**To:** Design
**Subject:** Kick-off, mini camera quadcopter

A toy brand that sells online wants a palm-sized quadcopter that records video. Its buyers are beginners flying in living rooms. Most of its returns are toys broken in the parcel or in the first crash, and rotors refitted in the wrong place. We build small electronic toys and expect 200,000 a year.

**Size and mass**
- Bare, with the rotors in any position: within 70 x 70 x 30 mm.
- Removable rotor protection comes in the box. With it fitted: within 80 x 80 mm.
- With protection and memory card: 20 g at most.

**Flight**
- 3.7 V supply, 8 W in hover, 3 minutes of hover.
- It must still climb at half charge with protection and card aboard.
- Control from 20 m on 2.4 GHz, with the brand's transmitter.
- Use is indoors, in dry, still air.

**Video and charging**
- 640 x 480 video from a fixed forward view, onto the owner's microSD card (15 x 11 mm, 1 mm thick at the grip). A thumb may push the card with 5 N.
- Charging from any 5 V USB port within 40 minutes.

**Rough use**
- With protection fitted, it may drift into a wall at 1 m/s without a blade touching anything.
- It survives a 1 m fall onto a hard floor, and the same fall in its box.
- A blocked rotor loses power within 0.2 s.
- The owner replaces a rotor without tools and can tell which one goes where.

**Our limits**
- Our presses fill sections from 0.9 mm in the usual shell plastics, and from 0.6 mm in the one that flows best.
- Final assembly is by hand on a flat bench, so the main pieces should go together straight from above or below.

---

**1. The loads are small, and lift rules them all**

I budget 15 g bare and 16 g with rotor guards. Solder, copper, leads and a card could bring that to 18 g. Walls thick enough to fill and guards wide enough for a wall add about 0.4 g, so I size for 18.4 g. A wall at 1 m/s then brings ½ x 0.0184 x 1² = 9.2 mJ, and a 1 m fall 0.0184 x 9.81 x 1 = 0.18 J. Every gram added for strength comes out of the climb.

**2. 30 mm propellers on a 32 mm square**

Neighbouring discs clear each other by 2 mm, and the swept plan is 32 + 30 = 62 mm. The 70 mm limit would allow 34 mm propellers on a 36 mm square. With the same 8.3 mm from blade tip to the guard's outer face, that spans 36 + 2 x (17 + 8.3) = 86.6 mm and breaks the 80 mm limit. Even a 31 mm rotor on a 33 mm square would come to 80.6 mm. The 30 mm rotor stays.

**3. Direct drive from a 6 x 12 mm coreless motor**

- I take 4 gf a rotor at 47,000 rpm, still to be measured, and lose a tenth to the shell below.
- Hover at 16 g needs 47,000 x √(4 / 0.9 / 4) = 49,500 rpm and about 0.2 mN m. The motor gives 0.44 mN m/A x 0.5 A = 0.22 mN m.
- At half charge it should reach 54,000 rpm: (54/47)² x 16 x 0.9 = 19 gf in all.

Geared motors could turn slower, larger rotors, but there is no room for those, and each arm tip would need a second shaft with bearings. The motor's own two sintered bushes carry the rotor. There is no brake; an inertial sensor closes the loop.

**4. The cell sits between two failures**

Four motors at 0.5 A and 0.17 A of electronics make 2.17 A, or 8 W at 3.7 V. A 120 mAh pouch holds 0.444 Wh: 3.3 minutes. With 100 mAh it would be 2.8 minutes. With 180 mAh the cell grows from 3.3 g to about 5 g, and the aircraft from 18.4 g to 20.1 g, more than the rotors lift at half charge. At 25 C the cell gives 3 A; full throttle takes 4 x 0.67 + 0.17 = 2.85 A.

**5. The circuit board is the frame**

A moulded frame with a board on top would need wires along every arm and a second layer of material. Instead, a 0.8 mm FR4 board follows the whole X and is clamped between two ABS shells.

The motors don't hang on the board. Each can passes through a 6.2 mm hole into a cup of the belly, where three ribs stand 0.04 mm into it. A bar under the can takes the push when a propeller is fitted. The canopy's cap stands 0.2 mm over the can's top rim and keeps it from rising.

**6. The card needs a second storey**

The card socket covers 14 x 13.1 mm, over a third of the 22 x 22 mm waist, and the controller, sensor and radio need that surface. So camera and card get their own board, 2.5 mm above the first. A three-pin header carries it at one end and an ABS card guide at the other.

The guide also leads the card up toward its slot, because a card pushed in low would otherwise slide under the socket. Its two lower pegs pass the thumb's push to the flight board: 5 N / (2 x 0.88 mm²) = 2.8 MPa in shear. Two canopy ribs keep the upper board down. The camera sits in a barrel split between the shells, with its front 1.5 mm behind the mouth.

**7. Currents, leads and radio**

- The slide switch is rated 0.3 A, so it only drives the gate of a transistor that switches everything.
- A shunt in the cell's return shows a blocked rotor, which draws about 3.3 A. Firmware is to cut power within 0.1 s.
- Motor leads leave under the can, rise in a channel of the belly and are soldered on top of the board. No wire crosses a moving joint.
- The antenna is a 24 mm wire bridge, 3.5 mm above the board at the rear, on the side away from the cell.

**8. Screws hold the shells, loops only place them**

Snaps alone would have to be stiff enough for a crash and still open for repair. The canopy's lugs therefore catch only 0.15 mm under loops at the arm tips, and four 1.2 x 5 screws from below do the holding. The canopy's front wall stops 0.1 mm short of the belly, so the screws clamp the board and don't close shell on shell.

**9. Propellers that come off and go back right**

They are PA6, which our presses fill down to the 0.6 mm that a light blade wants. The blind bore is 0.75 ± 0.03 mm on a 0.8 mm shaft, so it is 0.02 to 0.08 mm tight and is meant to hold without a screw. One pip under a clockwise blade matches one pip under its motor; the other hand has two.

**10. Guards that clip on from below**

A full ring round each rotor would weigh more and shield sides that face the neighbouring rotor. Each guard is a 114-degree PP bow on two spokes, with a collar that grips the motor cup. Its inner face stands 7 mm from the blade tip, so that it can give way at a wall.

**Making 200,000 a year**

- Belly, canopy and card guide: injection-moulded ABS in two-plate moulds. Canopy walls are 0.9 mm and belly walls 1 mm, with draft from the parting line.
- Propellers: injection-moulded PA6, with a cavity for each hand.
- Guards: injection-moulded PP, with the parting line climbing along the spokes.
- Boards: four-layer FR4, routed and populated in panels.
- Foam pads: die cut.
- Bought: motors, cell with protection board, its tape, camera on its ribbon, sockets, header, switch, screws.

**Assembly and service**

1. Solder the switch, charge socket and antenna to the flight board. Press in the card guide, then the recorder board with its header, and solder the header.
2. Solder the taped cell and stick it under the board on its foam pad. A second pad keeps it off the charge socket.
3. Push the motors into the belly, leads in their channels.
4. Lower the boards over the cans and solder the motor leads from above.
5. Glue the camera into its pocket and lock its ribbon.
6. Press on the canopy, drive four screws from below, and press on the propellers.

The owner changes propellers and guards by hand. Cell and motors are soldered, so they are workshop repairs.

**Check against the brief**

- Bare size: met, 62 x 62 x 25.5 mm of 70 x 70 x 30 mm.
- Size with guards: met, 32 + 2 x 23.3 = 78.6 mm of 80 mm.
- Mass: open. I estimate 18.4 g at worst against 20 g, which is under a tenth to spare; a full set with its card must be weighed before release.
- Hover, 3 minutes at 8 W: missed at the worst mass. At 16 g it is 3.3 minutes if the whole charge is usable. At 18.4 g the motors draw about 18.4/16 as much, 2.47 A or 9.1 W in all, which leaves 2.9 minutes: over the 8 W and short of the time. The propeller must be reworked to lift at least a sixth more per ampere, and no less at the same speed, which brings back 8 W and 3.3 minutes up to 16 x 7/6 = 18.7 g; the climb needs it too. Trial blades must show it, and a discharge at 2.17 A how much of the charge is usable. The model that follows doesn't have this propeller, which must be in it before any mould is ordered.
- Climb at half charge: 19 gf against 18.4 g, only 1.03 times. This is the thinnest margin here; to be tested with the reworked propeller.
- Radio, 20 m: to be tested. The brand must still name its transmitter's protocol. The short antenna will need its matching trimmed on the first boards.
- Video: the camera gives 640 x 480. The video chip is not settled, and the recorder board can't be released before it is.
- Card size: met, an 11.2 x 0.85 mm slot that leaves the thicker grip outside.
- Card push: pegs met in shear, 2.8 MPa against the 20 MPa or so that ABS bears; the press fit is to be tested.
- Charging: 120 mAh / 0.23 A = 31 minutes, plus the taper at the end, for which 9 minutes are left; to be tested. If it takes longer, the charger must give more current, and the cell must be one that allows more than 2 C. The 0.25 A drawn is half of a common USB port's 0.5 A.
- Wall at 1 m/s: not yet shown. The travel is enough by the sum, even when one guard takes it all. At an estimated 1.9 mm/N, which is to be measured, the bow takes 7² / (2 x 1.9) = 12.9 mJ before it touches the blade, against 9.2 mJ. But the push reaches √(2 x 9.2 / 1.9) = 3.1 N, some 15 mm above the spokes' roots. On one spoke, 1.3 x 2.2 mm at its root, that makes about 3.1 x 15 x 6 / (1.3 x 2.2²) = 44 MPa, more than the 30 MPa or so at which PP yields. The guard therefore needs deeper spokes or a stronger plastic, which the model that follows doesn't have. Trial guards must show that they spring back before the mould is ordered, and any added mass must be counted in the climb. A smaller bow with a pad 3.4 mm from the blade tip would take 3.4² / (2 x 1.9) = 3.0 mJ, about 0.6 m/s. The wide bow is no softer than that one: its radius makes it (22.65/19.75)³ = 1.5 times softer, but 1.3 mm of thickness in place of 1.1 mm makes it 1.65 times stiffer. The spokes are a tenth longer, and 1.3 mm wide in place of 1.1 mm. This costs some weight and lift.
- Falls, bare and boxed: to be tested.
- Blocked rotor: 0.1 s set in firmware; to be tested.
- Rotor change: meant for bare hands, but the pull at the tightest fit is to be tested, and so is the hold at the loosest once the PA6 has crept. If either fails, the bore's size or band must change. The pips are only 0.6 mm across, so whether buyers notice them is to be tested too.
- Filling: the shells' main walls keep to the limit. So do the canopy's caps and the belly's cups round the motors, the mouth of the camera barrel, the cheeks beside the camera and the guards' collars, all at least 0.9 mm thick; at 0.6 to 0.8 mm they would fall short of it. In the cups, the step that stops the guards therefore lies below the can's end, where the bore is narrower. Thinner are the toes of the card guide's ramps (0.2 mm) and the blades' trailing edges (0.2 mm). The toes and trailing edges taper out of thicker sections; the first shots must show that they fill, and any that don't must be made blunter.
- Assembly from above or below: met, every step of final assembly runs along the vertical.

design.py (build123d, millimetres) builds the pieces and their assembly, and ends with product, the parts list, where each made piece names the folder of its shop programs. Its other words: bodies: what moves as one, the first standing still; joins: how the copies of a body hold; joints: a tree, each at 0 in the pose drawn; holds_by: the pair that keeps a setting, or hand, or load; flexible: thin and springy; stops: copies that meet at the end of a range; cables: drawn only; order: each copy with the way it comes from, and how far; show: about six seconds of the product at work; yearly: how many are made in a year; spec: the ratings, loads, sizes and flows of such a product; aside: pushed off its place meanwhile; drives: what moves each axis; tools: tool points with their payload; balances: it walks, flies, swims or balances; tolerances: datums, sizes and fits that matter, by piece. Part 1 of 2:

FILE: design.py
"""Mini camera quadcopter: a flight board that is also the frame, between a moulded canopy and belly."""
import functools
import math

from build123d import *


# ---- Frame. The camera looks along -y. An arm's own x runs out along its diagonal.
MOTOR_PITCH = 32
REACH = MOTOR_PITCH / math.sqrt(2)
ARM_ANGLES = (315, 225, 135, 45)  # M1 front left, M2 front right, M3 rear right, M4 rear left
SPINS = (-1, 1, -1, 1)  # 1 is anticlockwise, seen from above
SEAM = 13.4  # the belly's rim and the flight board's underside
BOARD_T = 0.8
RIM = SEAM + BOARD_T  # the canopy's rim
WALL, BELLY_WALL = 0.9, 1  # as thin as ABS fills
DRAFT = 1.5
PLAY, CRUSH = 0.2, 0.04  # between two pieces that must not bind; how far a rib stands into what it grips

# ---- Plan that canopy, flight board and belly share
POD_R, NECK_R = 4.85, 1.5
KNUCKLE_R, KNUCKLE_HALF = 8, 4.25  # the swell of an arm before its pod
HOLLOW_AT, HOLLOW_R = 12.2, 8.75  # the sweep from one arm to the next
WAIST = 11  # from the centre to the middle of a side
WAIST_CORNER = (13.9, 4.15)  # along and across an arm
WAIST_END, WAIST_BLEND = 0.6, 0.8  # the round on that corner, and the blend into the arm
ARM_LEAN, WAIST_LEAN = 6.5, 3

# ---- Canopy; crowns are rows of radius and height
CROWN = [(0, 21.3), (5.8, 20.8), (12, 20), (20, 19.3), (29, 19.1)]
WAIST_CROWN = [(0, 19.9), (8, 19.5), (16, 18.2)]
ARM_SHOULDER, WAIST_SHOULDER = 1.7, 1.5
BADGE_R, BADGE_H = 5.8, 0.15
CAP_R, CAP_TOP, CAP_EDGE, CAP_HOLE_R = 3.95, 20.7, 0.55, 2.15
CAP_BLEND = 0.2
LUG_R, LUG_HALF, LUG_LAND, LUG_H = 5.22, 2.2, 0.3, 0.7  # 0.15 under a loop's bar, which the posts bear; the screws hold the shells
TONGUE_HALF, TONGUE_GAP = 6, 0.1  # the front wall comes down past the board and stops short of the belly, so the screws clamp the board
CARD_WINDOW_HALF, CARD_WINDOW_TOP = 6.2, 16.6
HOLD_RIB_L = 2.4  # two ribs keep the recorder board down on the card guide

# ---- Camera barrel, half in each shell: y, half size, fullness (2 is round)
BARREL = [(-9.2, 3.55, 3.6), (-10.5, 3.55, 3.6), (-11.6, 3.5, 3.1), (-12.7, 3.43, 2.35), (-13.7, 3.36, 2)]
BARREL_BORE, BARREL_BLEND = 4.9, 0.4
SADDLE_W, SADDLE_L, CHEEK_L = 7, 2.2, 0.8
GLUE_GAP, POCKET_LEAD = 0.05, 0.3  # round the camera's base, and the chamfer that leads it in

# ---- Belly
ARM_FLOOR, ARM_BILGE = 10, 2.6
WAIST_FLOOR, WAIST_EDGE = 10.6, 0.4
CAGE_W, CAGE_L, CAGE_FLOOR, CAGE_CORNER, CAGE_EDGE = 21, 18.8, 2.4, 2, 0.9
SLOT_W, SLOT_PITCH, SLOT_TOP, SLOT_IN = 2.7, 7, 7.2, (2.9, 1.8)
VENT, VENT_PITCH = 3.6, 6.2
CUP_R, CUP_FLOOR = 3.8, 6.5
SEAT_R, SEAT_FROM, SEAT_TO = 4.1, 7.2, 10.1  # the step lies below the can's end, so that the cup's wall fills
CUP = [(CUP_R, CUP_FLOOR), (CUP_R + 0.03, SEAT_FROM - 0.3), (SEAT_R, SEAT_FROM), (SEAT_R + 0.03, SEAT_TO)]  # the two steps that a guard's collar grips
FOOT = [(0, 2.05, 3.6, 1.7), (1.5, 1.7, 3.9, 2.2), (7, 1.1, 4.5, 2.75), (12.9, 2.6, 4.62, 2.85)]  # z, inner and outer face, width
BAR_W = 1.1
CHANNEL_W, CHANNEL_REACH, CHANNEL_CORNER, CHANNEL_FLOOR = 4.3, 5.3, 1.6, 8.9
LOOP_IN, LOOP_OUT, LOOP_HALF, LOOP_TOP, LOOP_ROOT = 5.05, 6.1, 3.65, 16.8, 10.7
LOOP_ROOT_R, LOOP_RAMP_W, LOOP_RAMP_H = 3.75, 0.45, 0.9
LOOP_EDGE, LOOP_ROOT_BLEND = 0.4, 0.15
LOOP_WINDOW_HALF, LOOP_WINDOW_TOP = LUG_HALF + PLAY, RIM + LUG_H + 0.1
LED_AT, LED_NOTCH_W, LED_NOTCH_DEEP = REACH + 3.95, 2.8, 1.05

# ---- Screws, from below at the arm roots
SCREW_PITCH = 21
SCREW_AT = SCREW_PITCH / math.sqrt(2)
SCREW_D, SCREW_L, SCREW_HEAD_D, SCREW_HEAD_H = 1.2, 5, 2.3, 1
SCREW_SEAT = SEAM - BELLY_WALL
SCREW_HOLE, PILOT, COUNTERBORE, BOSS_D, BULKHEAD_T = 1.5, 0.95, 2.6, 2.8, 4.5

# ---- Motor, coreless 6 x 12
MOTOR_D, MOTOR_L, MOTOR_TOP = 6, 12, 19.5
MOTOR_REAR = MOTOR_TOP - MOTOR_L
MOTOR_SEAT_R = (MOTOR_D + PLAY) / 2
CAP_ROOF = MOTOR_TOP + PLAY
CUP_RIB_R, CUP_RIB_H = 0.5, 2.8
MOTOR_HOLE = MOTOR_D + PLAY  # the can passes freely through the flight board; the belly's cup holds it
LEAD_EXIT, LEAD_RISE, LEAD_PITCH = 1.6, 3.9, 0.6  # the leads leave the end cap and rise this far inward of the axis, side by side
LEAD_SLOT_W, LEAD_SLOT_REACH = 1.6, 4.4  # their way through the flight board
CAN_BORE, NOSE_D, NOSE_H, TUBE_D, TUBE_L = 5.5, 2.2, 0.5, 2, 8.8
MAGNET_D, MAGNET_L, BUSH_D, BUSH_L = 4.4, 7.6, 1.5, 1.3
WINDING_D, WINDING_T, COMMUTATOR_D, BRUSH_D = 5.25, 0.3, 1.5, 0.15
END_CAP_L, END_CAP_FLOOR = 1.9, 0.9
SHAFT_D, SHAFT_OUT = 0.8, 4.5

# ---- Propeller; its own z = 0 is the blades' middle plane
PROP_D, PROP_PITCH, ROOT_ANGLE = 30, 15, 24
PROP_Z = 24.1
PLANFORM = [(0.8, 2), (2.5, 2.65), (5, 3.75), (8, 4.35), (11, 4.05), (13.5, 2.85)]  # radius, chord
BLADE_T, TIP_T, TRAILING_T = 0.65, 0.6, 0.2  # the thinnest that the shop moulds
CAMBER = 0.04
AEROFOIL = [(0.03, 0.45), (0.12, 0.82), (0.3, 1), (0.55, 0.92), (0.8, 0.7)]  # shares of chord and thickness, from the leading edge
BLADE_SECTIONS = 15
HUB_D, HUB_TOP, HUB_BAND, STEM_D, STEM_L = 3.2, 1.4, (-0.7, 0.3), 2.4, 3
HUB_FLAT_D, DIMPLE_D, DIMPLE_DEEP = 1.2, 0.5, 0.2
HUB_BORE = SHAFT_D - 0.05  # round and blind, 0.05 tight on the shaft
HUB_BORE_BAND = 0.03  # each way, so that every bore grips the shaft
HUB_STOP = MOTOR_TOP + SHAFT_OUT - PROP_Z  # the bore's floor, which the shaft's end is pressed up to
PIP_D, PIP_H, PIP_PITCH, PIP_AT = 0.6, 0.15, 1, 3.4  # one pip under a clockwise blade and its motor, two under the others
BLADE_ANGLES = (142, 39, 133, 50)

# ---- Guard, an accessory, at the heights that it has on a pod
GUARD_R, GUARD_T, GUARD_SPAN = 22, 1.3, 114  # 7 from the blade tips, which a wall at 1 m/s needs
GUARD_MIDDLE, GUARD_TIP = (22.2, 24.4), (21.8, 23)  # the bow's lower and upper edge; its middle covers the blade tips
SPOKE_ANGLE, SPOKE_W, SPOKE_FLARE = 34.5, 1.3, 1
SPOKE_BACK = [(4.5, 9.5), (15.6, 13.2), (21.7, 23)]  # radius and height of a spoke's upper edge
SPOKE_KEEL = [(4.5, 7.3), (16.9, 11.6), (23, 22.6)]  # and of its keel
BAND_R, BAND_Z, SLEEVE_R, SLEEVE_Z = 5.25, (8.3, 9.9), 5.05, (5.6, 8.7)
COLLAR_T, COLLAR_GRIP = 1, 0.08  # the collar is 0.08 tight on the diameters of seat and cup, and stops on the step between them
GUARDS_FITTED = False  # the four guards come bagged with the aircraft; True pushes them up over the feet

# ---- Cell, and foam tape, drawn at its free thickness and squeezed by a quarter or more
POUCH_L, CELL_W, CELL_T, CELL_EDGE, TERRACE_L = 17, 16, 7, 0.9, 2.2  # size 701617; the terrace is part of that length
PROTECTION_L = 1.5  # what the protection board adds to it
CELL_L = POUCH_L + PROTECTION_L
TAPE_W, TAPE_T, TAPE_LAP = 5, 0.1, 5.7
CELL_Z = CAGE_FLOOR + BELLY_WALL
CELL_PAD, CELL_PAD_AT = (5, 6, 4), (3.6, -0.4)
SOCKET_PAD, CHARGE_PAD_Y = (3, 5, 1.5), 6.8
PAD_CORNER = 0.5

# ---- On the flight board; each part's own z = 0 is on the board
SWITCH_X, SWITCH_L, SWITCH_W, SWITCH_H = -9.5, 2.6, 6.7, 1.4  # C&K PCM12
KNOB_W, KNOB_T, KNOB_OUT, SWITCH_TRAVEL = 1.3, 0.8, 1.5, 1.5
PEG_PITCH, PEG_HOLE, SWITCH_EARS_W = 3, 0.9, 8.3
CHARGE_Y, CHARGE_L, CHARGE_W, CHARGE_H = 8.4, 4.3, 4.8, 1.9
MOTOR_PAD_AT, MOTOR_PAD_PITCH = 17.3, 2.4  # on top
CELL_PAD_X, CELL_LEAD_Y = -4, (-3.5, -6)  # plus and minus, underneath
ANTENNA_FEED, ANTENNA_ANCHOR, ANTENNA_Z = (6.3, 10.1), (-9.3, 12.8), 17.7  # the two feet and the height of a wire bridge

# ---- Recorder board, over the flight board on its header and the card guide
HEADER_X, HEADER_PINS, HEADER_PITCH, HEADER_W, HEADER_H, PIN_W, PIN_HOLE = -6, 3, 1.27, 2.1, 2.5, 0.4, 0.65
RECORDER_Z = RIM + HEADER_H
RECORDER_X, RECORDER_HALF, EAR_L, EAR_HALF = (-7.5, 9.5), 7, 3.4, 8.8
CARD_L, CARD_W, CARD_T = 15, 11, 0.8  # microSD
CARD_RIDGE_L, CARD_RIDGE_H = 2, 0.3  # its grip ridge, which faces the flight board
CARD_MOUTH, CARD_SOCKET_L, CARD_SOCKET_W, CARD_SOCKET_H = 9.3, 14, 13.1, 1.3
CARD_SOCKET_X = CARD_MOUTH - CARD_SOCKET_L / 2
CARD_SLOT_L, CARD_SLOT_H, CARD_SLOT_UNDER = CARD_L - CARD_RIDGE_L, CARD_T + 0.05, 0.3  # and how far the slot lies under the board
RIBBON_SOCKET_Y, RIBBON_SOCKET_L, RIBBON_SOCKET_W, RIBBON_SOCKET_H = -3.7, 3, 6, 1
RIBBON_WAYS, RIBBON_PITCH, RIBBON_T, RIBBON_BEND, RIBBON_IN = 8, 0.5, 0.15, 0.9, 2
RIBBON_W = (RIBBON_WAYS + 1) * RIBBON_PITCH

# ---- Card guide; its own z = 0 is on the flight board
GUIDE_X, GUIDE_BAR_W, GUIDE_POST = (6.7, CARD_MOUTH + 0.1), 1.5, (6.7, 8.5)  # the posts' x, and their y on either side
RAMP_Y, RAMP_TOE = (3.6, CARD_WINDOW_HALF - PLAY), (12, 0.2)  # the toe's x and height
SLOT_FLOOR = HEADER_H - CARD_SLOT_UNDER - CARD_SLOT_H  # what the ramps point at
GUIDE_SILL = SLOT_FLOOR - CARD_RIDGE_H - 0.05  # the top of ramps and bar, which the card's ridge passes over
GUIDE_PEG_HOLE, GUIDE_PEG_D, GUIDE_PEG_L = 1, 1.06, BOARD_T - 0.1  # 0.06 tight in both boards
LOWER_PEGS = [(GUIDE_X[1] - GUIDE_BAR_W / 2, side * 3.9) for side in (1, -1)]
UPPER_PEGS = [(RECORDER_X[1] - EAR_L / 2, side * sum(GUIDE_POST) / 2) for side in (1, -1)]

# ---- Camera head, on the barrel's axis
CAMERA_BASE, CAMERA_FRONT, CAMERA_BACK = 5, -9.25, -7.75
LENS_D, LENS_FRONT, GLASS_D, GLASS_T = 4.6, -12.2, 1.6, 0.5


def tan(degrees):
    return math.tan(math.radians(degrees))


def polar(radius, degrees):
    return radius * math.cos(math.radians(degrees)), radius * math.sin(math.radians(degrees))


def on_arms(along=0, z=0):
    """A place on each arm, with x pointing outward."""
    return [Rot(0, 0, angle) * Pos(along, 0, z) for angle in ARM_ANGLES]


def pips(hand):
    """Where the pips that tell a rotor's hand stand along their row."""
    return [0] if hand < 0 else [-PIP_PITCH / 2, PIP_PITCH / 2]


UP = (Align.CENTER, Align.CENTER, Align.MIN)
DOWN = (Align.CENTER, Align.CENTER, Align.MAX)
OUTWARD = (Align.MIN, Align.CENTER, Align.CENTER)


# ---------------------------------------------------------------- forms that the shells share
def four_sides(side):
    """The face inside four copies of a line that runs from one arm to the next."""
    return Face(Wire([edge.rotate(Axis.Z, angle) for angle in ARM_ANGLES for edge in side.edges()]))


def arm_plan(inset):
    """The X of arms and pods, as arcs that run into each other."""
    pod, hollow = Vector(REACH, 0), Vector(HOLLOW_AT, HOLLOW_AT)
    down = HOLLOW_AT - KNUCKLE_HALF + KNUCKLE_R
    knuckle = hollow + Vector(math.sqrt((HOLLOW_R + KNUCKLE_R) ** 2 - down**2), -down)
    near, far, apart = POD_R + NECK_R, KNUCKLE_R + NECK_R, (knuckle - pod).length
    turn = math.degrees(math.acos((near**2 + apart**2 - far**2) / (2 * near * apart)))
    neck = pod + (knuckle - pod).normalized().rotate(Axis.Z, -turn) * near
    a, b, c, middle = (centre + (toward - centre).normalized() * radius for centre, toward, radius in (
        (pod, neck, POD_R - inset), (knuckle, neck, KNUCKLE_R - inset), (hollow, knuckle, HOLLOW_R + inset), (hollow, Vector(), HOLLOW_R + inset)))
    with BuildLine() as side:
        ThreePointArc((a.X, -a.Y), (REACH + POD_R - inset, 0), a)
        RadiusArc(a, b, NECK_R + inset)
        RadiusArc(c, b, KNUCKLE_R - inset)
        ThreePointArc(c, middle, (c.Y, c.X))
        RadiusArc((b.Y, b.X), (c.Y, c.X), KNUCKLE_R - inset)
        RadiusArc((b.Y, b.X), (a.Y, a.X), NECK_R + inset)
    return four_sides(side.line)


def waist_plan(inset):
    """The four hollow sides between the arms."""
    along, across = WAIST_CORNER[0] - inset, WAIST_CORNER[1] - 0.85 * inset
    with BuildLine() as side:
        Line((along, -across), (along, across))
        ThreePointArc((along, across), polar(WAIST - inset, 45), (across, along))
    return four_sides(side.line)


def leaning(plan, inset, lean, rim, start, end):
    """A plan carried from one height to another, leaning in as it leaves the rim."""
    way = math.copysign(1, end - start)
    return Solid.make_loft([Pos(0, 0, z) * plan(inset + way * (z - rim) * tan(lean)).outer_wire() for z in (start, end)], ruled=True)


def tapered(width, length, corner, start, end, draft=DRAFT):
    """A block with round corners, of that size at start and narrower toward end."""
    with BuildPart() as block:
        for z, less in ((start, 0), (end, abs(end - start) * tan(draft))):
            with BuildSketch(Plane.XY.offset(z)):
                RectangleRounded(width - 2 * less, length - 2 * less, corner - less / 2)
        loft()
    return block.part


def turned(points, round_at=(), radius=0, arc=360):
    """A solid of revolution about z from its (r, z) corners, some of them rounded; an arc lies evenly about +x."""
    with BuildPart() as solid:
        with BuildSketch(Plane.XZ.rotated((0, 0, -arc / 2))) as profile:
            Polygon(*points, align=None)
            if round_at:
                fillet([profile.vertices().sort_by_distance(points[k])[0] for k in round_at], radius)
        revolve(axis=Axis.Z, revolution_arc=arc)
    return solid.part


def under_crown(profile, lower):
    """All that lies under a smooth crown."""
    points = [(r, z - lower) for r, z in profile]
    with BuildPart() as crown:
        with BuildSketch(Plane.XZ):
            with BuildLine():
                Spline(*points, tangents=[(1, 0), Vector(points[-1]) - Vector(points[-2])])
                Polyline(points[-1], (points[-1][0], 0), (0, 0), points[0])
            make_face()
        revolve(axis=Axis.Z)
    return crown.part


def crown_edges(part):
    """The edges in which a crown meets the walls."""
    return [e for e in part.edges() if min((e @ 0).Z, (e @ 1).Z) > RIM and Vector((e @ 0.5).X, (e @ 0.5).Y).length > BADGE_R + 1]


def round_ends(waist, rim):
    """A waist with a round on the faces in which it ends at the arms; its rim, at that height, stays sharp."""
    ends = [face for face in waist.faces() if abs(abs(face.center().X) - abs(face.center().Y)) < 0.5 < abs(face.center().X)]
    return waist.fillet(WAIST_END, [edge for face in ends for edge in face.edges() if abs((edge @ 0.5).Z - rim) > 0.1])


def blended(body, features, radius, rim):
    """A body with features joined to it by a fillet, which runs out at the rim."""
    with BuildPart() as joined:
        add([body, *features])
        fillet([edge for edge in new_edges(body, *features, combined=joined.part) if abs((edge @ 0.5).Z - rim) > 0.1], radius)
    return joined.part


def barrel(rim, keep):
    """The camera barrel, squarish at its root and round at its mouth: what a shell has of it, over or under that height."""
    rays = [polar(1, 15 * k + 84) for k in range(24)]
    with BuildPart() as hood:
        for y, half, fullness in BARREL:
            with BuildSketch(Plane.XZ.offset(-y)):
                with BuildLine():
                    sizes = [half / (abs(a) ** fullness + abs(b) ** fullness) ** (1 / fullness) for a, b in rays]
                    Spline(*[(a * s, SEAM + b * s) for (a, b), s in zip(rays, sizes)], periodic=True)
                make_face()
        loft()
    return hood.part.split(Plane.XY.offset(rim), keep)


def lens_bore():
    with BuildPart() as bore:
        with BuildSketch(Plane.XZ.offset(-CAMERA_BACK)):
            with Locations((0, SEAM)):
                Circle(BARREL_BORE / 2)
        extrude(amount=CAMERA_BACK - BARREL[-1][0] + 0.5)
    return bore.part


# ---------------------------------------------------------------- canopy
def canopy_body(inset):
    """Arms and waist of the canopy, inset from its skin."""
    with BuildPart() as arms:
        add(leaning(arm_plan, inset, ARM_LEAN, RIM, SEAM - 1, CROWN[0][1] + 1))
        add(under_crown(CROWN, inset), mode=Mode.INTERSECT)
        fillet(crown_edges(arms.part), ARM_SHOULDER - inset)
    with BuildPart() as waist:
        add(leaning(waist_plan, inset, WAIST_LEAN, RIM, SEAM - 1, CROWN[0][1]))
        add(under_crown(WAIST_CROWN, inset), mode=Mode.INTERSECT)
        fillet([e for e in crown_edges(waist.part) if abs(abs((e @ 0.5).X) - abs((e @ 0.5).Y)) > 1], max(WAIST_SHOULDER - inset, 0.7))
    return [arms.part, waist.part]


@functools.cache
def under_canopy():
    """All that lies below the canopy's rim, which steps down at the front."""
    with BuildPart() as below:
        with Locations((0, 0, RIM)):
            Box(100, 100, 30, align=DOWN)
        with Locations((0, -18, 0)):
            add(tapered(2 * TONGUE_HALF, 24, 1, RIM, SEAM + TONGUE_GAP, 3), mode=Mode.SUBTRACT)
    return below.part


@functools.cache
def canopy_skin():
    cap = turned([(0, RIM + 2), (CAP_R + 0.3, RIM + 2), (CAP_R - 0.04, CAP_TOP), (0, CAP_TOP)], (2,), CAP_EDGE)
    with BuildPart() as lug:
        add(turned([(POD_R - 0.5, SEAM), (LUG_R + 0.01, SEAM), (LUG_R, RIM + LUG_LAND), (POD_R - 0.5, RIM + LUG_H + 0.3)], arc=120))
        Box(LUG_R + 1, 2 * LUG_HALF, 50, align=OUTWARD, mode=Mode.INTERSECT)
    with BuildPart() as badge:
        add(under_crown(CROWN, -BADGE_H))
        with Locations((0, 0, CROWN[0][1])):
            Cone(BADGE_R + 0.3, BADGE_R - 0.6, 3, mode=Mode.INTERSECT)
    body, waist = canopy_body(0)
    for features, radius in (([round_ends(waist, SEAM - 1)], WAIST_BLEND), ([barrel(SEAM - 1, Keep.TOP)], BARREL_BLEND), ([place * cap for place in on_arms(REACH)], CAP_BLEND)):
        body = blended(body, features, radius, SEAM - 1)
    with BuildPart() as skin:
        add([body, badge.part])
        with Locations(*on_arms(REACH)):
            add(lug.part)
        add(under_canopy(), mode=Mode.SUBTRACT)
    return skin.part


@functools.cache
def canopy_room():
    """The canopy's inside, with the openings that run out at its rim."""
    seat = turned([(0, RIM + 1), (MOTOR_SEAT_R + 0.06, RIM + 1), (MOTOR_SEAT_R, CAP_ROOF - 0.4), (MOTOR_SEAT_R - 0.4, CAP_ROOF), (CAP_HOLE_R + 0.02, CAP_ROOF), (CAP_HOLE_R, CAP_TOP), (0, CAP_TOP)])
    floor = SCREW_SEAT + SCREW_L + 0.9
    boss = turned([(0, floor), (PILOT / 2, floor), (PILOT / 2, RIM + 0.2), (PILOT / 2 + 0.2, RIM), (BOSS_D / 2, RIM), (BOSS_D / 2 + 0.1, CAP_TOP), (0, CAP_TOP)])
    with BuildPart() as room:
        add(canopy_body(WALL))
        with Locations(*on_arms(REACH)):
            add(seat)
        with Locations(*on_arms(SCREW_AT)):  # screw bosses
            add(boss, mode=Mode.SUBTRACT)
        with Locations(*UPPER_PEGS):
            add(tapered(HOLD_RIB_L, WALL, 0.3, RECORDER_Z + BOARD_T, CAP_TOP, -1), mode=Mode.SUBTRACT)
        add(lens_bore())
        with Locations((WAIST, 0, 0)):  # window for a microSD card
            add(tapered(6, 2 * CARD_WINDOW_HALF + 0.2, 0.4, SEAM, CARD_WINDOW_TOP, 3))
    return room.part


def make_canopy():
    with BuildPart() as canopy:
        add(canopy_skin())
        add(canopy_room(), mode=Mode.SUBTRACT)
    return canopy.part


# ---------------------------------------------------------------- belly
def belly_body(inset):
    """Arms, waist and cage of the belly, inset from its skin."""
    with BuildPart() as arms:
        add(leaning(arm_plan, inset, ARM_LEAN, SEAM, SEAM + inset, ARM_FLOOR + inset))
        fillet(arms.faces().sort_by(Axis.Z)[0].edges(), ARM_BILGE - inset)
    with BuildPart() as cage:
        add(tapered(CAGE_W - 2 * inset, CAGE_L - 2 * inset, CAGE_CORNER - inset, CAGE_FLOOR + inset, WAIST_FLOOR + 0.4 + 2 * inset, -1))
        fillet(cage.faces().sort_by(Axis.Z)[0].edges(), max(CAGE_EDGE - inset, 0.3))
    return [arms.part, leaning(waist_plan, inset, WAIST_LEAN, SEAM, SEAM + inset, WAIST_FLOOR + inset), cage.part]


def wire_channel(inset, start, end):
    """The bulge on a cup's inner side in which the motor leads rise."""
    return Pos(-CHANNEL_REACH / 2 - 0.5, 0, 0) * tapered(CHANNEL_REACH - 1 - 2 * inset, CHANNEL_W - 2 * inset, CHANNEL_CORNER - inset, start, end, -DRAFT)


@functools.cache
def loop_window():
    """The opening under a loop's bar, which takes the canopy's lug."""
    high = LOOP_WINDOW_TOP - LOOP_ROOT + 1
    with BuildPart() as window:
        with BuildSketch(Plane.YZ):
            with Locations((0, LOOP_ROOT - 1)):
                Trapezoid(2 * (LOOP_WINDOW_HALF + high * tan(DRAFT)), high, 90 - DRAFT, align=(Align.CENTER, Align.MIN))
        extrude(amount=LOOP_OUT + 1)
    return window.part


@functools.cache
def end_loop():
    """The bumper at an arm's tip: a bar on two posts. A ramp of 25 degrees leads the canopy's lug in, and the lug's own slope lets it out again."""
    with BuildPart() as loop:
        add(turned([(LOOP_ROOT_R - 0.2, LOOP_ROOT), (LOOP_ROOT_R, LOOP_ROOT), (LOOP_OUT - 0.02, SEAM - 0.5), (LOOP_OUT, SEAM), (LOOP_OUT - 0.08, LOOP_TOP),
                    (LOOP_IN + LOOP_RAMP_W, LOOP_TOP), (LOOP_IN + 0.04, LOOP_TOP - LOOP_RAMP_H), (LOOP_IN, SEAM + LOOP_ROOT_BLEND),
                    (LOOP_IN - LOOP_ROOT_BLEND / 3, SEAM + LOOP_ROOT_BLEND / 3), (LOOP_IN - LOOP_ROOT_BLEND, SEAM), (LOOP_ROOT_R - 0.2, SEAM)], (4,), LOOP_EDGE, 160))
        with BuildSketch(Plane.YZ) as outline:
            half = [(LOOP_HALF - 0.5, LOOP_ROOT - 1), (LOOP_HALF, SEAM), (LOOP_HALF - 0.1, LOOP_TOP + 0.05)]
            Polygon(*half, *[(-y, z) for y, z in reversed(half)], align=None)
            fillet(outline.vertices().group_by(Axis.Y)[-1], 0.8)
        extrude(amount=LOOP_OUT + 1, mode=Mode.INTERSECT)
        add(loop_window(), mode=Mode.SUBTRACT)
    return loop.part


def belly_pod():
    """A motor cup with its two feet, the bar that backs the motor, the wire channel and the loop."""
    with BuildPart() as foot:
        for z, inner, outer, width in FOOT:
            with BuildSketch(Plane.XY.offset(z)):
                with Locations((0, (inner + outer) / 2)):
                    RectangleRounded(width, outer - inner, 0.47 * min(width, outer - inner, 1.9))
        loft(ruled=True)
        fillet(foot.faces().sort_by(Axis.Z)[0].edges(), 0.55)
    with BuildPart() as pod:
        add(turned([(0, CUP_FLOOR), *CUP, (POD_R - 0.35, SEAM - 0.9), (0, SEAM - 0.9)], (1,), 0.3))
        add(wire_channel(0, CHANNEL_FLOOR, ARM_FLOOR + 1.5))
        with Locations((0, 0, MOTOR_REAR)):
            Cone(MOTOR_D / 2 - 0.2, MOTOR_D / 2 - 0.25, 2, align=DOWN, mode=Mode.SUBTRACT)
        add(wire_channel(BELLY_WALL + 0.05, MOTOR_REAR, CUP_FLOOR - 1), mode=Mode.SUBTRACT)
        add(tapered(BAR_W, MOTOR_D - 1, 0.3, MOTOR_REAR + 0.2, CUP_FLOOR))
        with PolarLocations(0, 2):
            add(foot.part)
        add(end_loop())
    return pod.part


@functools.cache
def cage_slots():
    """The slots round the cage's lower edge."""
    with BuildPart() as slots:
        for turn, half, reach in ((0, CAGE_W / 2, SLOT_IN[0]), (90, CAGE_L / 2, SLOT_IN[1])):
            slot = tapered(reach + 2, SLOT_W + 0.1, 0.8, CAGE_FLOOR - 1, SLOT_TOP, 1)
            with PolarLocations(half + 1 - reach / 2, 2, turn):
                with GridLocations(0, SLOT_PITCH, 1, 2):
                    add(slot)
    return slots.part


@functools.cache
def belly_skin():
    pod, (arms, waist, cage) = belly_pod(), belly_body(0)
    waist = round_ends(waist, SEAM)
    waist = waist.fillet(WAIST_EDGE, waist.faces().sort_by(Axis.Z)[0].edges())
    forms = [blended(arms, [waist], WAIST_BLEND, SEAM), barrel(SEAM, Keep.BOTTOM), cage]
    with BuildPart() as skin:
        add(forms)
        root = lambda at: abs(at.X) < TONGUE_HALF - 1.5 and at.Y < -CAGE_L / 2 - 0.5 and at.Z < SEAM - 0.1
        fillet([edge for edge in new_edges(*forms, combined=skin.part) if root(edge @ 0.5)], BARREL_BLEND)
        with Locations(*on_arms(REACH)):
            add(pod)
        with Locations(*[place * Pos(0, y) for place, spin in zip(on_arms(REACH, CUP_FLOOR + 0.1), SPINS) for y in pips(spin)]):
            Cone(PIP_D / 2 - 0.05, PIP_D / 2, PIP_H + 0.1, align=DOWN)
        with Locations(*on_arms(SCREW_AT, SCREW_SEAT)):
            Cone(COUNTERBORE / 2 + 0.05, COUNTERBORE / 2, 4, align=DOWN, mode=Mode.SUBTRACT)
        add(cage_slots(), mode=Mode.SUBTRACT)
    return skin.part


def camera_pocket():
    """The seat that the camera's base is glued into"""
    with BuildPart() as pocket:
        for z, out in ((SEAM - CAMERA_BASE / 2, GLUE_GAP), (SEAM - 2 * POCKET_LEAD, GLUE_GAP + 0.03), (SEAM, GLUE_GAP + POCKET_LEAD)):
            with BuildSketch(Plane.XY.offset(z)):
                with Locations((0, (CAMERA_FRONT + CAMERA_BACK) / 2)):
                    Rectangle(CAMERA_BASE + 2 * out, CAMERA_BACK - CAMERA_FRONT + 2 * out)
        loft(ruled=True)
    return pocket.part


@functools.cache
def belly_room():
    """The belly's inside, with the openings that run out at its rim and floor."""
    rib = turned([(0, -0.1), (CUP_RIB_R, -0.1), (CUP_RIB_R - 0.03, CUP_RIB_H), (CUP_RIB_R / 2, CUP_RIB_H + 0.6), (0, CUP_RIB_H + 0.6)])
    with BuildPart() as pod:
        with Locations((0, 0, SEAM - LED_NOTCH_DEEP)):  # the arm's light shines out here
            Cylinder(POD_R + 0.02, LED_NOTCH_DEEP, align=UP)
        Box(POD_R + 1, LED_NOTCH_W, 50, align=OUTWARD, mode=Mode.INTERSECT)
        add(turned([(0, MOTOR_REAR), (MOTOR_SEAT_R, MOTOR_REAR), (MOTOR_SEAT_R + 0.08, SEAM), (0, SEAM)]))
        add(wire_channel(BELLY_WALL - 0.05, MOTOR_REAR, SEAM))
        with Locations((0, 0, MOTOR_REAR)), PolarLocations(MOTOR_D / 2 + CUP_RIB_R - CRUSH, 3):  # ribs that centre and grip the can
            add(rib, mode=Mode.SUBTRACT)
    with BuildPart() as room:
        add(belly_body(BELLY_WALL))
        with Locations(*on_arms(REACH)):
            add(pod.part)
        with Locations(*on_arms(SCREW_AT)):  # bulkheads that the screws bear on
            add(tapered(BULKHEAD_T, 2 * KNUCKLE_HALF, 1.2, SEAM, ARM_FLOOR, -DRAFT), mode=Mode.SUBTRACT)
        with Locations(*on_arms(SCREW_AT, SCREW_SEAT)):
            Cylinder(SCREW_HOLE / 2, 1.2, align=UP)
        with Locations((0, CAMERA_FRONT - PLAY + (CHEEK_L - SADDLE_L) / 2, 0)):  # a saddle before the camera's base, with a cheek on either side
            add(tapered(SADDLE_W, SADDLE_L + CHEEK_L, 0.4, SEAM, ARM_FLOOR, -0.6), mode=Mode.SUBTRACT)
        add([lens_bore(), camera_pocket()])
        with Locations((-WAIST, 0, 0)):  # the switch
            add(tapered(4, SWITCH_EARS_W + PLAY, 0.3, SEAM - SWITCH_H - PLAY, SEAM, -3))
        with Locations((0, WAIST, 0)):  # the charge socket
            add(tapered(CHARGE_W + 2 * PLAY, 6, 0.3, SEAM - CHARGE_H - 0.15, SEAM, -3))
        with GridLocations(VENT_PITCH, VENT_PITCH, 2, 2):
            add(tapered(VENT, VENT, 1.1, CAGE_FLOOR, CELL_Z + 0.5, -3))
    return room.part


def make_belly():
    with BuildPart() as belly:
        add(belly_skin())
        add(belly_room(), mode=Mode.SUBTRACT)
    return belly.part


# ---------------------------------------------------------------- propellers
def blade_height(radius, across, hand):
    """The blade's middle surface. hand is 1 for a propeller that turns anticlockwise, seen from above."""
    slope = (1 / (PROP_PITCH / (2 * math.pi * radius)) ** 4 + 1 / tan(ROOT_ANGLE) ** 4) ** -0.25
    return hand * slope * across + CAMBER * (0.5 - across**2) - 0.15


def propeller(hand):
    """Two twisted blades with a round leading edge and a fine trailing edge, on a ball hub."""
    outline = Spline(*[(r, chord / 2) for r, chord in PLANFORM], (PROP_D / 2, 0), tangents=[(1, 0.2), (0, -1)])
    with BuildPart() as blade:
        for k in range(BLADE_SECTIONS):
            radius, half, _ = outline @ (0.985 * k / (BLADE_SECTIONS - 1))
            thick = (BLADE_T + (TIP_T - BLADE_T) * 2 * radius / PROP_D) * math.sqrt(min(half / 0.8, 1))
            back = [(along, share * thick / 2) for along, share in AEROFOIL] + [(1, TRAILING_T / 2)]
            rows = [(along, -up) for along, up in reversed(back)] + [(0, 0)] + back
            section = [(y := hand * half * (1 - 2 * along), blade_height(radius, y, hand) + up) for along, up in rows]
            with BuildSketch(Plane.YZ.offset(radius)):
                with BuildLine():
                    Spline(*section)
                    Line(section[-1], section[0])
                make_face()
        loft()
        with Locations(*[(PIP_AT + x, 0, blade_height(PIP_AT, 0, hand)) for x in pips(hand)]):
            Cone(PIP_D / 2 - 0.05, PIP_D / 2, BLADE_T / 2 + PIP_H, align=DOWN)
    hub, stem, bore, (low, high) = HUB_D / 2, STEM_D / 2, HUB_BORE / 2, HUB_BAND
    with BuildPart() as prop:
        with BuildSketch(Plane.XZ):
            with BuildLine():
                Polyline((HUB_FLAT_D / 2, HUB_TOP), (DIMPLE_D / 2, HUB_TOP), (DIMPLE_D / 2 - 0.05, HUB_TOP - DIMPLE_DEEP), (0, HUB_TOP - DIMPLE_DEEP), (0, HUB_STOP),
                         (bore, HUB_STOP), (bore, 0.3 - STEM_L), (bore + 0.2, -STEM_L), (stem - 0.05, -STEM_L), (stem, low - 0.7))
                TangentArc((hub, low), (stem, low - 0.7), tangent=(0, -1))
                Line((hub, low), (hub, high))
                TangentArc((hub, high), (HUB_FLAT_D / 2, HUB_TOP), tangent=(0, 1))
            make_face()
        revolve(axis=Axis.Z)
        with PolarLocations(0, 2):
            add(blade.part)
    return prop.part


def make_propeller_ccw():
    return propeller(1)


def make_propeller_cw():
    return propeller(-1)


# ---------------------------------------------------------------- guard
def foot_pocket(out, start, end, draft):
    """The outline of a pod's two feet, grown by out."""
    _, _, rib, rib_w = FOOT[-1]
    return tapered(rib_w + 2 * out, 2 * (rib + out), 0.7 + out, start, end, draft)


@functools.cache
def collar_bore():
    """The pod's own two steps, with a lead-in, and room for its feet, its wire channel and the motor's leads."""
    (cup, _), *steps, (seat, _) = [(r - COLLAR_GRIP / 2, z) for r, z in CUP]
    low, high = SLEEVE_Z[0], BAND_Z[1]
    with BuildPart() as bore:
        add(turned([(0, low), (cup - 0.02, low), *steps, (seat, high - 0.3), (seat + 0.2, high), (0, high)]))
        add(foot_pocket(0.05, high, low, 0.7))
        add(wire_channel(BELLY_WALL + 0.05, low, high))
    return bore.part


def guard_spoke():
    """A curved rib that flares into the bow."""
    with BuildPart() as spoke:
        with BuildSketch(Plane.XZ):
            with BuildLine():
                ThreePointArc(*SPOKE_BACK)
                Line(SPOKE_BACK[-1], SPOKE_KEEL[-1])
                ThreePointArc(*SPOKE_KEEL)
                Line(SPOKE_KEEL[0], SPOKE_BACK[0])
            make_face()
        extrude(amount=SPOKE_W / 2 + SPOKE_FLARE - 0.1, both=True)
        with BuildSketch(Plane((0, 0, 0), (0, 0, 1), (1, 0, 0))) as flare:
            bow = GUARD_MIDDLE[0]
            Rectangle(bow, SPOKE_W, align=OUTWARD[:2])
            with Locations((bow, 0)):
                Rectangle(GUARD_T, SPOKE_W + 2 * SPOKE_FLARE + 0.2, align=OUTWARD[:2])
            fillet([v for v in flare.vertices() if abs(v.X - bow) + abs(abs(v.Y) - SPOKE_W / 2) < 0.01], SPOKE_FLARE)
        extrude(amount=GUARD_R + GUARD_T, mode=Mode.INTERSECT)
    return spoke.part


def make_guard():
    with BuildPart() as band:  # the collar's wide step, which runs round the outer side from foot to foot
        add(turned([(0, BAND_Z[0]), (BAND_R, BAND_Z[0]), (BAND_R - 0.03, BAND_Z[1]), (0, BAND_Z[1])], arc=220))
        for end in (SLEEVE_Z[0], BAND_Z[1]):
            add(foot_pocket(COLLAR_T, SLEEVE_Z[1], end, 1))
    with BuildPart() as guard:
        for k in range(-6, 7):  # the bow, which arches down toward its tips
            low, high = (middle + (tip - middle) * (k / 6) ** 2 for middle, tip in zip(GUARD_MIDDLE, GUARD_TIP))
            with BuildSketch(Plane.XZ.rotated((0, 0, GUARD_SPAN * k / 12))):
                with Locations((GUARD_R + GUARD_T / 2, (low + high) / 2)):
                    RectangleRounded(GUARD_T, high - low, 0.25)
        loft()
        with Locations(Rot(0, 0, SPOKE_ANGLE), Rot(0, 0, -SPOKE_ANGLE)):
            add(guard_spoke())
        add([band.part, turned([(0, SLEEVE_Z[0]), (SLEEVE_R - 0.08, SLEEVE_Z[0]), (SLEEVE_R, SLEEVE_Z[1]), (0, SLEEVE_Z[1])])])
        add(wire_channel(BELLY_WALL - COLLAR_T, *SLEEVE_Z))
        add(collar_bore(), mode=Mode.SUBTRACT)
    return guard.part


# ---------------------------------------------------------------- boards, card guide and foam
def header_pins():
    return [(HEADER_X, (k - (HEADER_PINS - 1) / 2) * HEADER_PITCH) for k in range(HEADER_PINS)]


@functools.cache
def flight_outline():
    """The flight board's routed edge, with its four motor holes, each slotted for the motor's leads."""
    with BuildSketch() as tongue:
        with Locations((0, -WAIST)):
            Rectangle(2 * (TONGUE_HALF + PLAY), 6)
        add(waist_plan(WALL + PLAY), mode=Mode.SUBTRACT)
        with Locations((0, CAMERA_BACK + PLAY)):
            Rectangle(SADDLE_W + 2 * PLAY, 5, align=(Align.CENTER, Align.MAX))
    with BuildSketch() as waist:
        add(waist_plan(0))
        fillet(waist.vertices(), WAIST_END)
    with BuildSketch() as outline:
        add([arm_plan(0), waist.sketch])
        offset(amount=WAIST_BLEND)
        offset(amount=-WAIST_BLEND)
        add(tongue.sketch, mode=Mode.SUBTRACT)
        fillet([v for v in outline.vertices() if abs(v.Y - CAMERA_BACK - PLAY) < 0.01], 0.5)
        with Locations(*on_arms(REACH)):
            Circle(MOTOR_HOLE / 2, mode=Mode.SUBTRACT)
            SlotOverall(LEAD_SLOT_REACH, LEAD_SLOT_W, align=(Align.MAX, Align.CENTER), mode=Mode.SUBTRACT)
    return outline.sketch


def make_flight_board():
    with BuildPart() as board:
        extrude(flight_outline(), amount=BOARD_T, dir=(0, 0, 1))
        with Locations(*on_arms(SCREW_AT)):
            Hole(SCREW_HOLE / 2)
        with Locations(*header_pins()):
            Hole(PIN_HOLE / 2)
        with Locations((SWITCH_X, PEG_PITCH / 2), (SWITCH_X, -PEG_PITCH / 2)):
            Hole(PEG_HOLE / 2)
        with Locations(*LOWER_PEGS):
            Hole(GUIDE_PEG_HOLE / 2)
        with Locations(ANTENNA_FEED):
            Hole(PIN_HOLE / 2)
    return board.part


def recorder_outline():
    """The recorder board's routed edge, with an ear over each post of the card guide."""
    with BuildSketch() as outline:
        with Locations((RECORDER_X[1], 0)):
            Rectangle(RECORDER_X[1] - RECORDER_X[0], 2 * RECORDER_HALF, align=(Align.MAX, Align.CENTER))
            Rectangle(EAR_L, 2 * EAR_HALF, align=(Align.MAX, Align.CENTER))
        fillet(outline.vertices(), 0.6)
    return outline.sketch


def make_recorder_board():
    with BuildPart() as board:
        extrude(recorder_outline(), amount=BOARD_T)
        with Locations(*header_pins()):
            Hole(PIN_HOLE / 2)
        with Locations(*UPPER_PEGS):
            Hole(GUIDE_PEG_HOLE / 2)
    return board.part


def make_card_guide():
    """Two posts carry the recorder board and pass the card's push on to the flight board. Two ramps lead the card from the window up toward its slot, and end under its ridge."""
    peg = turned([(0, 0), (GUIDE_PEG_D / 2, 0), (GUIDE_PEG_D / 2, GUIDE_PEG_L - 0.2), (GUIDE_PEG_D / 2 - 0.15, GUIDE_PEG_L), (0, GUIDE_PEG_L)])
    with BuildPart() as ramp:
        with BuildSketch(Plane.XZ.offset(-RAMP_Y[0])):
            Polygon((GUIDE_X[1] - 0.05, 0), (RAMP_TOE[0], 0), RAMP_TOE, (GUIDE_X[1] - 0.05, SLOT_FLOOR + 0.05), align=None)
        extrude(amount=RAMP_Y[0] - RAMP_Y[1])
        extrude(waist_plan(0.05), amount=GUIDE_SILL, dir=(0, 0, 1), mode=Mode.INTERSECT)
    with BuildPart() as guide:
        add(ramp.part)
        with Locations((sum(GUIDE_X) / 2, sum(GUIDE_POST) / 2)):
            add(tapered(GUIDE_X[1] - GUIDE_X[0], GUIDE_POST[1] - GUIDE_POST[0], 0.3, 0, HEADER_H, 1))
        mirror(about=Plane.XZ)
        with Locations((GUIDE_X[1] - GUIDE_BAR_W / 2, 0)):
            add(tapered(GUIDE_BAR_W, sum(GUIDE_POST), 0.3, 0, GUIDE_SILL, 1))
        with Locations(*[Pos(x, y, HEADER_H) for x, y in UPPER_PEGS], *[Location((x, y, 0), (180, 0, 0)) for x, y in LOWER_PEGS]):
            add(peg)
    return guide.part


def foam_pad(length, width, thick):
    with BuildPart() as pad:
        with BuildSketch():
            RectangleRounded(length, width, PAD_CORNER)
        extrude(amount=thick)
    return pad.part


def make_cell_pad():
    return foam_pad(*CELL_PAD)


def make_socket_pad():
    return foam_pad(*SOCKET_PAD)


# ---------------------------------------------------------------- bought: motor
def make_motor_can():
    """The drawn can, with the tube that carries magnet and bushes."""
    can, bore, nose, tube, seat = MOTOR_D / 2, CAN_BORE / 2, NOSE_D / 2, TUBE_D / 2, BUSH_D / 2
    return turned([(seat, NOSE_H), (nose, NOSE_H), (nose, 0), (can, 0), (can, -MOTOR_L), (bore, -MOTOR_L), (bore, -0.5), (tube, -0.5), (tube, -TUBE_L), (seat, -TUBE_L)], (3,), 0.5)


def ring(outer, inner, length):
    with BuildPart() as part:
        Cylinder(outer / 2, length, align=DOWN)
        Hole(inner / 2)
    return part.part


def make_motor_magnet():
    return ring(MAGNET_D, TUBE_D, MAGNET_L)


def make_motor_bush():
    return ring(BUSH_D, SHAFT_D + 0.04, BUSH_L)


def make_motor_winding():
    """The self-supporting winding, on its hub and commutator."""
    outer, inner, hub, end = WINDING_D / 2, WINDING_D / 2 - WINDING_T, -TUBE_L - 0.3, END_CAP_FLOOR + 0.2 - MOTOR_L
    return turned([(outer, -0.9), (outer, hub - 0.7), (COMMUTATOR_D / 2, hub - 0.7), (COMMUTATOR_D / 2, end), (SHAFT_D / 2, end), (SHAFT_D / 2, hub), (inner, hub), (inner, -0.9)])


def make_motor_shaft():
    with BuildPart() as shaft:
        with Locations((0, 0, SHAFT_OUT)):
            Cylinder(SHAFT_D / 2, SHAFT_OUT + MOTOR_L - END_CAP_FLOOR - 0.02, align=DOWN)
        chamfer(shaft.edges().filter_by(GeomType.CIRCLE), 0.1)
    return shaft.part


def make_motor_end_cap():
    """The plastic cap that closes the can, with its two wire brushes on the commutator and the outlet of their leads."""
    with BuildPart() as cap:
        with Locations((0, 0, -MOTOR_L)):
            Cylinder(CAN_BORE / 2, END_CAP_L, align=UP)
        with Locations((0, 0, END_CAP_FLOOR - MOTOR_L)):
            Cylinder(CAN_BORE / 2 - 0.5, END_CAP_L, align=UP, mode=Mode.SUBTRACT)
        with PolarLocations(COMMUTATOR_D / 2 + BRUSH_D / 2 + 0.01, 2):
            with Locations(Location((0, 0.9, END_CAP_FLOOR + 0.6 - MOTOR_L), (90, 0, 0))):
                Cylinder(BRUSH_D / 2, 2.9)
        with Locations((-LEAD_EXIT, 0, -MOTOR_L)):
            Box(1.2, 2 * LEAD_PITCH, END_CAP_FLOOR / 2, align=UP, mode=Mode.SUBTRACT)
    return cap.part


# ---------------------------------------------------------------- bought: cell, camera, switch, sockets, screw
def make_cell():
    """The pouch, with its tabs and protection board folded onto the terrace at one end."""
    with BuildPart() as cell:
        with Locations(((TERRACE_L + PROTECTION_L) / 2, 0, 0)):
            Box(POUCH_L - TERRACE_L, CELL_W, CELL_T, align=UP)
        fillet(cell.edges(), CELL_EDGE)
        with BuildSketch(Plane.XY.offset(CELL_T / 2)):
            RectangleRounded(CELL_L, CELL_W, CELL_EDGE)
        extrude(amount=CELL_T / 2 - CELL_EDGE, both=True)
    return cell.part


def make_cell_tape():
    """Insulates the cell's tabs."""
    with BuildPart() as tape:
        with BuildSketch(Plane.XY.offset(CELL_T / 2)):
            RectangleRounded(CELL_L + 2 * TAPE_T, CELL_W + 2 * TAPE_T, CELL_EDGE + TAPE_T)
            RectangleRounded(CELL_L, CELL_W, CELL_EDGE, mode=Mode.SUBTRACT)
            with Locations((-CELL_L / 2, 0)):
                Rectangle(2 * TAPE_LAP, 2 * CELL_W, mode=Mode.INTERSECT)
        extrude(amount=TAPE_W / 2, both=True)
    return tape.part


def make_camera_head():
    with BuildPart() as head:
        with BuildSketch(Plane.XZ.offset(-CAMERA_BACK)):
            RectangleRounded(CAMERA_BASE, CAMERA_BASE, 0.3)
        extrude(amount=CAMERA_BACK - CAMERA_FRONT)
        with BuildSketch(Plane.XZ.offset(-CAMERA_FRONT)):
            Circle(LENS_D / 2)
        extrude(amount=CAMERA_FRONT - LENS_FRONT)
        chamfer(head.faces().sort_by(Axis.Y)[0].edges(), 0.2)
        with Locations(Plane.XZ.offset(-LENS_FRONT)):
            CounterSinkHole(GLASS_D / 2, GLASS_D / 2 + 0.5, GLASS_T + 0.3, 120)
    return head.part


def make_camera_lens():
    with BuildPart() as lens:
        with BuildSketch(Plane.XZ.offset(-LENS_FRONT - GLASS_T - 0.3)):
            Circle(GLASS_D / 2)
        extrude(amount=GLASS_T)
        fillet(lens.faces().sort_by(Axis.Y)[0].edges(), 0.3)
    return lens.part


def make_camera_ribbon():
    y, z, end = CAMERA_BACK - 0.2, RECORDER_Z + BOARD_T + RIBBON_SOCKET_H / 2 - SEAM, RIBBON_SOCKET_Y - RIBBON_SOCKET_L / 2 + RIBBON_IN
    with BuildPart() as ribbon:
        with BuildSketch(Plane.YZ) as side:
            t = RIBBON_T / 2
            Polygon((y - t, CAMERA_BASE / 2), (y + t, CAMERA_BASE / 2), (y + t, z - t), (end, z - t), (end, z + t), (y - t, z + t), align=None)
            for way in (1, -1):
                fillet(side.vertices().sort_by_distance((y + way * t, z - way * t))[0], RIBBON_BEND - way * t)
        extrude(amount=RIBBON_W / 2, both=True)
    return ribbon.part


def make_ribbon_socket():
    """For a flat cable of 0.5 pitch, which is laid in from above without force while the flap is up."""
    with BuildPart() as socket:
        Box(RIBBON_SOCKET_W, RIBBON_SOCKET_L, RIBBON_SOCKET_H, align=UP)
        with Locations((0, RIBBON_IN - RIBBON_SOCKET_L / 2 + 0.05, (RIBBON_SOCKET_H - RIBBON_T) / 2)):
            Box(RIBBON_W + PLAY, RIBBON_SOCKET_L, RIBBON_SOCKET_H, align=(Align.CENTER, Align.MAX, Align.MIN), mode=Mode.SUBTRACT)
        with Locations((0, 0, (RIBBON_SOCKET_H + RIBBON_T) / 2)):
            Box(RIBBON_W + PLAY, RIBBON_SOCKET_L, RIBBON_SOCKET_H, align=UP, mode=Mode.SUBTRACT)
    return socket.part

def make_ribbon_flap():
    """The socket's lock, which holds the ribbon on the contact springs."""
    with BuildPart() as flap:
        with Locations((0, RIBBON_IN - RIBBON_SOCKET_L / 2 + 0.05, RIBBON_SOCKET_H)):
            Box(RIBBON_W + PLAY, RIBBON_IN, (RIBBON_SOCKET_H - RIBBON_T) / 2, align=(Align.CENTER, Align.MAX, Align.MAX))
    return flap.part


def make_card_socket():
    """Takes a microSD card, 15 x 11, from +x through a flared mouth. Locked, the card stands 1.1 out of the waist; a push of 0.8 frees it, and it springs out 3.3."""
    with BuildPart() as slot:
        for x, flare in ((-CARD_SLOT_L, 0), (-0.5, 0), (0, 0.25)):
            with BuildSketch(Plane.YZ.offset(CARD_SOCKET_L / 2 + x)):
                with Locations((0, -CARD_SLOT_UNDER - CARD_SLOT_H)):
                    Rectangle(CARD_W + PLAY + 4 * flare, CARD_SLOT_H + flare, align=(Align.CENTER, Align.MIN))
        loft(ruled=True)
    with BuildPart() as socket:
        Box(CARD_SOCKET_L, CARD_SOCKET_W, CARD_SOCKET_H, align=DOWN)
        add(slot.part, mode=Mode.SUBTRACT)
    return socket.part


def make_header():
    with BuildPart() as header:
        with Locations((HEADER_X, 0, 0)):
            Box(HEADER_W, HEADER_PINS * HEADER_PITCH, HEADER_H, align=UP)
        with Locations(*[(x, y, HEADER_H / 2) for x, y in header_pins()]):
            Box(PIN_W, PIN_W, HEADER_H + 2 * BOARD_T + 1)
    return header.part


def make_switch_case():
    with BuildPart() as case:
        Box(SWITCH_L, SWITCH_W, SWITCH_H, align=DOWN)
        with Locations((0, 0, -SWITCH_H / 2)):
            Box(1.4, 2.6 + SWITCH_TRAVEL, KNOB_T + 0.06, mode=Mode.SUBTRACT)
            Box(SWITCH_L, KNOB_W + SWITCH_TRAVEL, KNOB_T + 0.06, align=(Align.MAX, Align.CENTER, Align.CENTER), mode=Mode.SUBTRACT)
        with Locations((0, PEG_PITCH / 2), (0, -PEG_PITCH / 2)):
            Cylinder(PEG_HOLE / 2 - 0.06, 0.5, align=UP)
    return case.part


def make_switch_slider():
    with BuildPart() as slider:
        Box(1.34, 2.6, KNOB_T)
        Box(SWITCH_L / 2 + KNOB_OUT, KNOB_W, KNOB_T, align=(Align.MAX, Align.CENTER, Align.CENTER))
        fillet(slider.edges().filter_by(Axis.Z).group_by(Axis.X)[0], 0.2)
    return slider.part


def make_charge_socket():
    """JST SHL, two poles at 1.0, with a key; it takes the plug of the USB charging lead from +y."""
    with BuildPart() as socket:
        Box(CHARGE_W, CHARGE_L, CHARGE_H, align=DOWN)
        with BuildSketch(Plane.XZ.offset(-CHARGE_L / 2)):
            with Locations((0, -CHARGE_H / 2)):
                Rectangle(2.6, CHARGE_H - 0.6)
            with Locations((0, -CHARGE_H / 2 - 0.3)):
                Rectangle(3.6, 0.5)
            with Locations((0.5, -CHARGE_H / 2), (-0.5, -CHARGE_H / 2)):
                Rectangle(0.2, 0.4, mode=Mode.SUBTRACT)
        extrude(amount=CHARGE_L - 1.5, mode=Mode.SUBTRACT)
    return socket.part


def make_screw():
    shank, head = SCREW_D / 2, SCREW_HEAD_D / 2
    with BuildPart() as screw:
        add(turned([(0, -SCREW_L), (0.1, -SCREW_L), (shank, 0.96 - SCREW_L), (shank, 0), (head, 0), (head, SCREW_HEAD_H), (0, SCREW_HEAD_H)], (5,), 0.45))
        with BuildSketch(Plane.XY.offset(SCREW_HEAD_H)):
            Rectangle(1.3, 0.35)
            Rectangle(0.35, 1.3)
        extrude(amount=-0.6, mode=Mode.SUBTRACT)
    return screw.part


if __name__ == "__main__":
    motors = on_arms(REACH, MOTOR_TOP)
    rotors = [Location((*polar(REACH, arm), PROP_Z), (0, 0, blade)) for arm, blade in zip(ARM_ANGLES, BLADE_ANGLES)]
    can, magnet, bush, end_cap, winding, shaft = make_motor_can(), make_motor_magnet(), make_motor_bush(), make_motor_end_cap(), make_motor_winding(), make_motor_shaft()
    cw, ccw, guard, screw = make_propeller_cw(), make_propeller_ccw(), make_guard(), make_screw()
    assembly = Compound(children=[
        Location() * make_belly(),  # Belly-1
        Location() * make_canopy(),  # Canopy-1
        Pos(0, 0, SEAM) * make_flight_board(),  # Flight board-1
        Pos(0, 0, RECORDER_Z) * make_recorder_board(),  # Recorder board-1
        Pos(0, 0, RIM) * make_header(),  # Header-1
        Pos(0, 0, RIM) * make_card_guide(),  # Card guide-1
        Location((0, CHARGE_PAD_Y, SEAM - CHARGE_H - SOCKET_PAD[2]), (0, 0, 90)) * make_socket_pad(),  # Socket pad-1
        Pos(CARD_SOCKET_X, 0, RECORDER_Z) * make_card_socket(),  # Card socket-1
        Pos(0, RIBBON_SOCKET_Y, RECORDER_Z + BOARD_T) * make_ribbon_socket(),  # Ribbon socket-1
        Pos(0, RIBBON_SOCKET_Y, RECORDER_Z + BOARD_T) * make_ribbon_flap(),  # Ribbon flap-1
        Pos(0, 0, SEAM) * make_camera_head(),  # Camera head-1
        Pos(0, 0, SEAM) * make_camera_lens(),  # Camera lens-1
        Pos(0, 0, SEAM) * make_camera_ribbon(),  # Camera ribbon-1
        Pos(SWITCH_X, 0, SEAM) * make_switch_case(),  # Switch case-1
        Pos(SWITCH_X, -SWITCH_TRAVEL / 2, SEAM - SWITCH_H / 2) * make_switch_slider(),  # Switch slider-1
        Pos(0, CHARGE_Y, SEAM) * make_charge_socket(),  # Charge socket-1
        Pos(0, 0, CELL_Z) * make_cell(),  # Cell-1
        Pos(0, 0, CELL_Z) * make_cell_tape(),  # Cell tape-1
        Pos(*CELL_PAD_AT, SEAM - CELL_PAD[2]) * make_cell_pad(),  # Cell pad-1
        *[place * can for place in motors],  # Motor can
        *[place * Pos(0, 0, -1) * magnet for place in motors],  # Motor magnet
        *[place * Pos(0, 0, z) * bush for place in motors for z in (NOSE_H, BUSH_L - TUBE_L)],  # Motor bush
        *[place * end_cap for place in motors],  # Motor end cap
        *[place * winding for place in motors],  # Motor winding
        *[place * shaft for place in motors],  # Motor shaft
        *[place * cw for place in rotors[0::2]],  # Propeller CW
        *[place * ccw for place in rotors[1::2]],  # Propeller CCW
        *[place * Rot(180, 0, 0) * screw for place in on_arms(SCREW_AT, SCREW_SEAT)],  # Screw
        *[place * guard for place in on_arms(REACH) if GUARDS_FITTED],  # Guard
    ])

# The motors are ordered in pairs, red and blue leads for clockwise, white and black for anticlockwise; one name stands for both
MOTOR = "coreless motor 6 x 12, shaft 0.8 x 4.5, 3.7 V, 80000 rpm without load, 0.95 ohm"
# The cell's own board cuts off at short circuit, overcharge, deep discharge and heat, so two leads leave it.
CELL = "lithium polymer pouch cell 701617, 3.7 V, 120 mAh, 25 C, 50 C in bursts, charge 2 C, with protection board and thermistor, 18.5 long over all"
RIBBON_SOCKET = "flat cable socket, flip-lock, 8 ways, 0.5 pitch, 1.0 high"
CAMERA = "camera module 0.3 MP, 640 x 480, 2.8 V, on an 8-way ribbon"
SWITCH = "slide switch SPDT C&K PCM12, 6.7 x 2.6, 1.5 mm travel, 0.3 A, with detent"
AXES = ["front left", "front right", "rear right", "rear left"]
PROPELLERS = ["Propeller CW-1", "Propeller CCW-1", "Propeller CW-2", "Propeller CCW-2"]
FOUR = (1, 2, 3, 4)
GUARDS = [f"Guard-{k}" for k in FOUR if GUARDS_FITTED]
MOTOR_LEAD_D, CELL_LEAD_D, ANTENNA_D = 0.4, 0.8, 0.4


def motor_parts(k):
    return [f"Motor {part}-{k}" for part in ("can", "magnet", "end cap", "winding", "shaft")] + [f"Motor bush-{2 * k - 1}", f"Motor bush-{2 * k}"]


def cable(d, colour, points):
    """points: a place and the way that the cable runs there."""
    return {"d": d, "finish": f"{colour} pvc", "through": [["frame", list(at), list(Vector(way).normalized())] for at, way in points]}
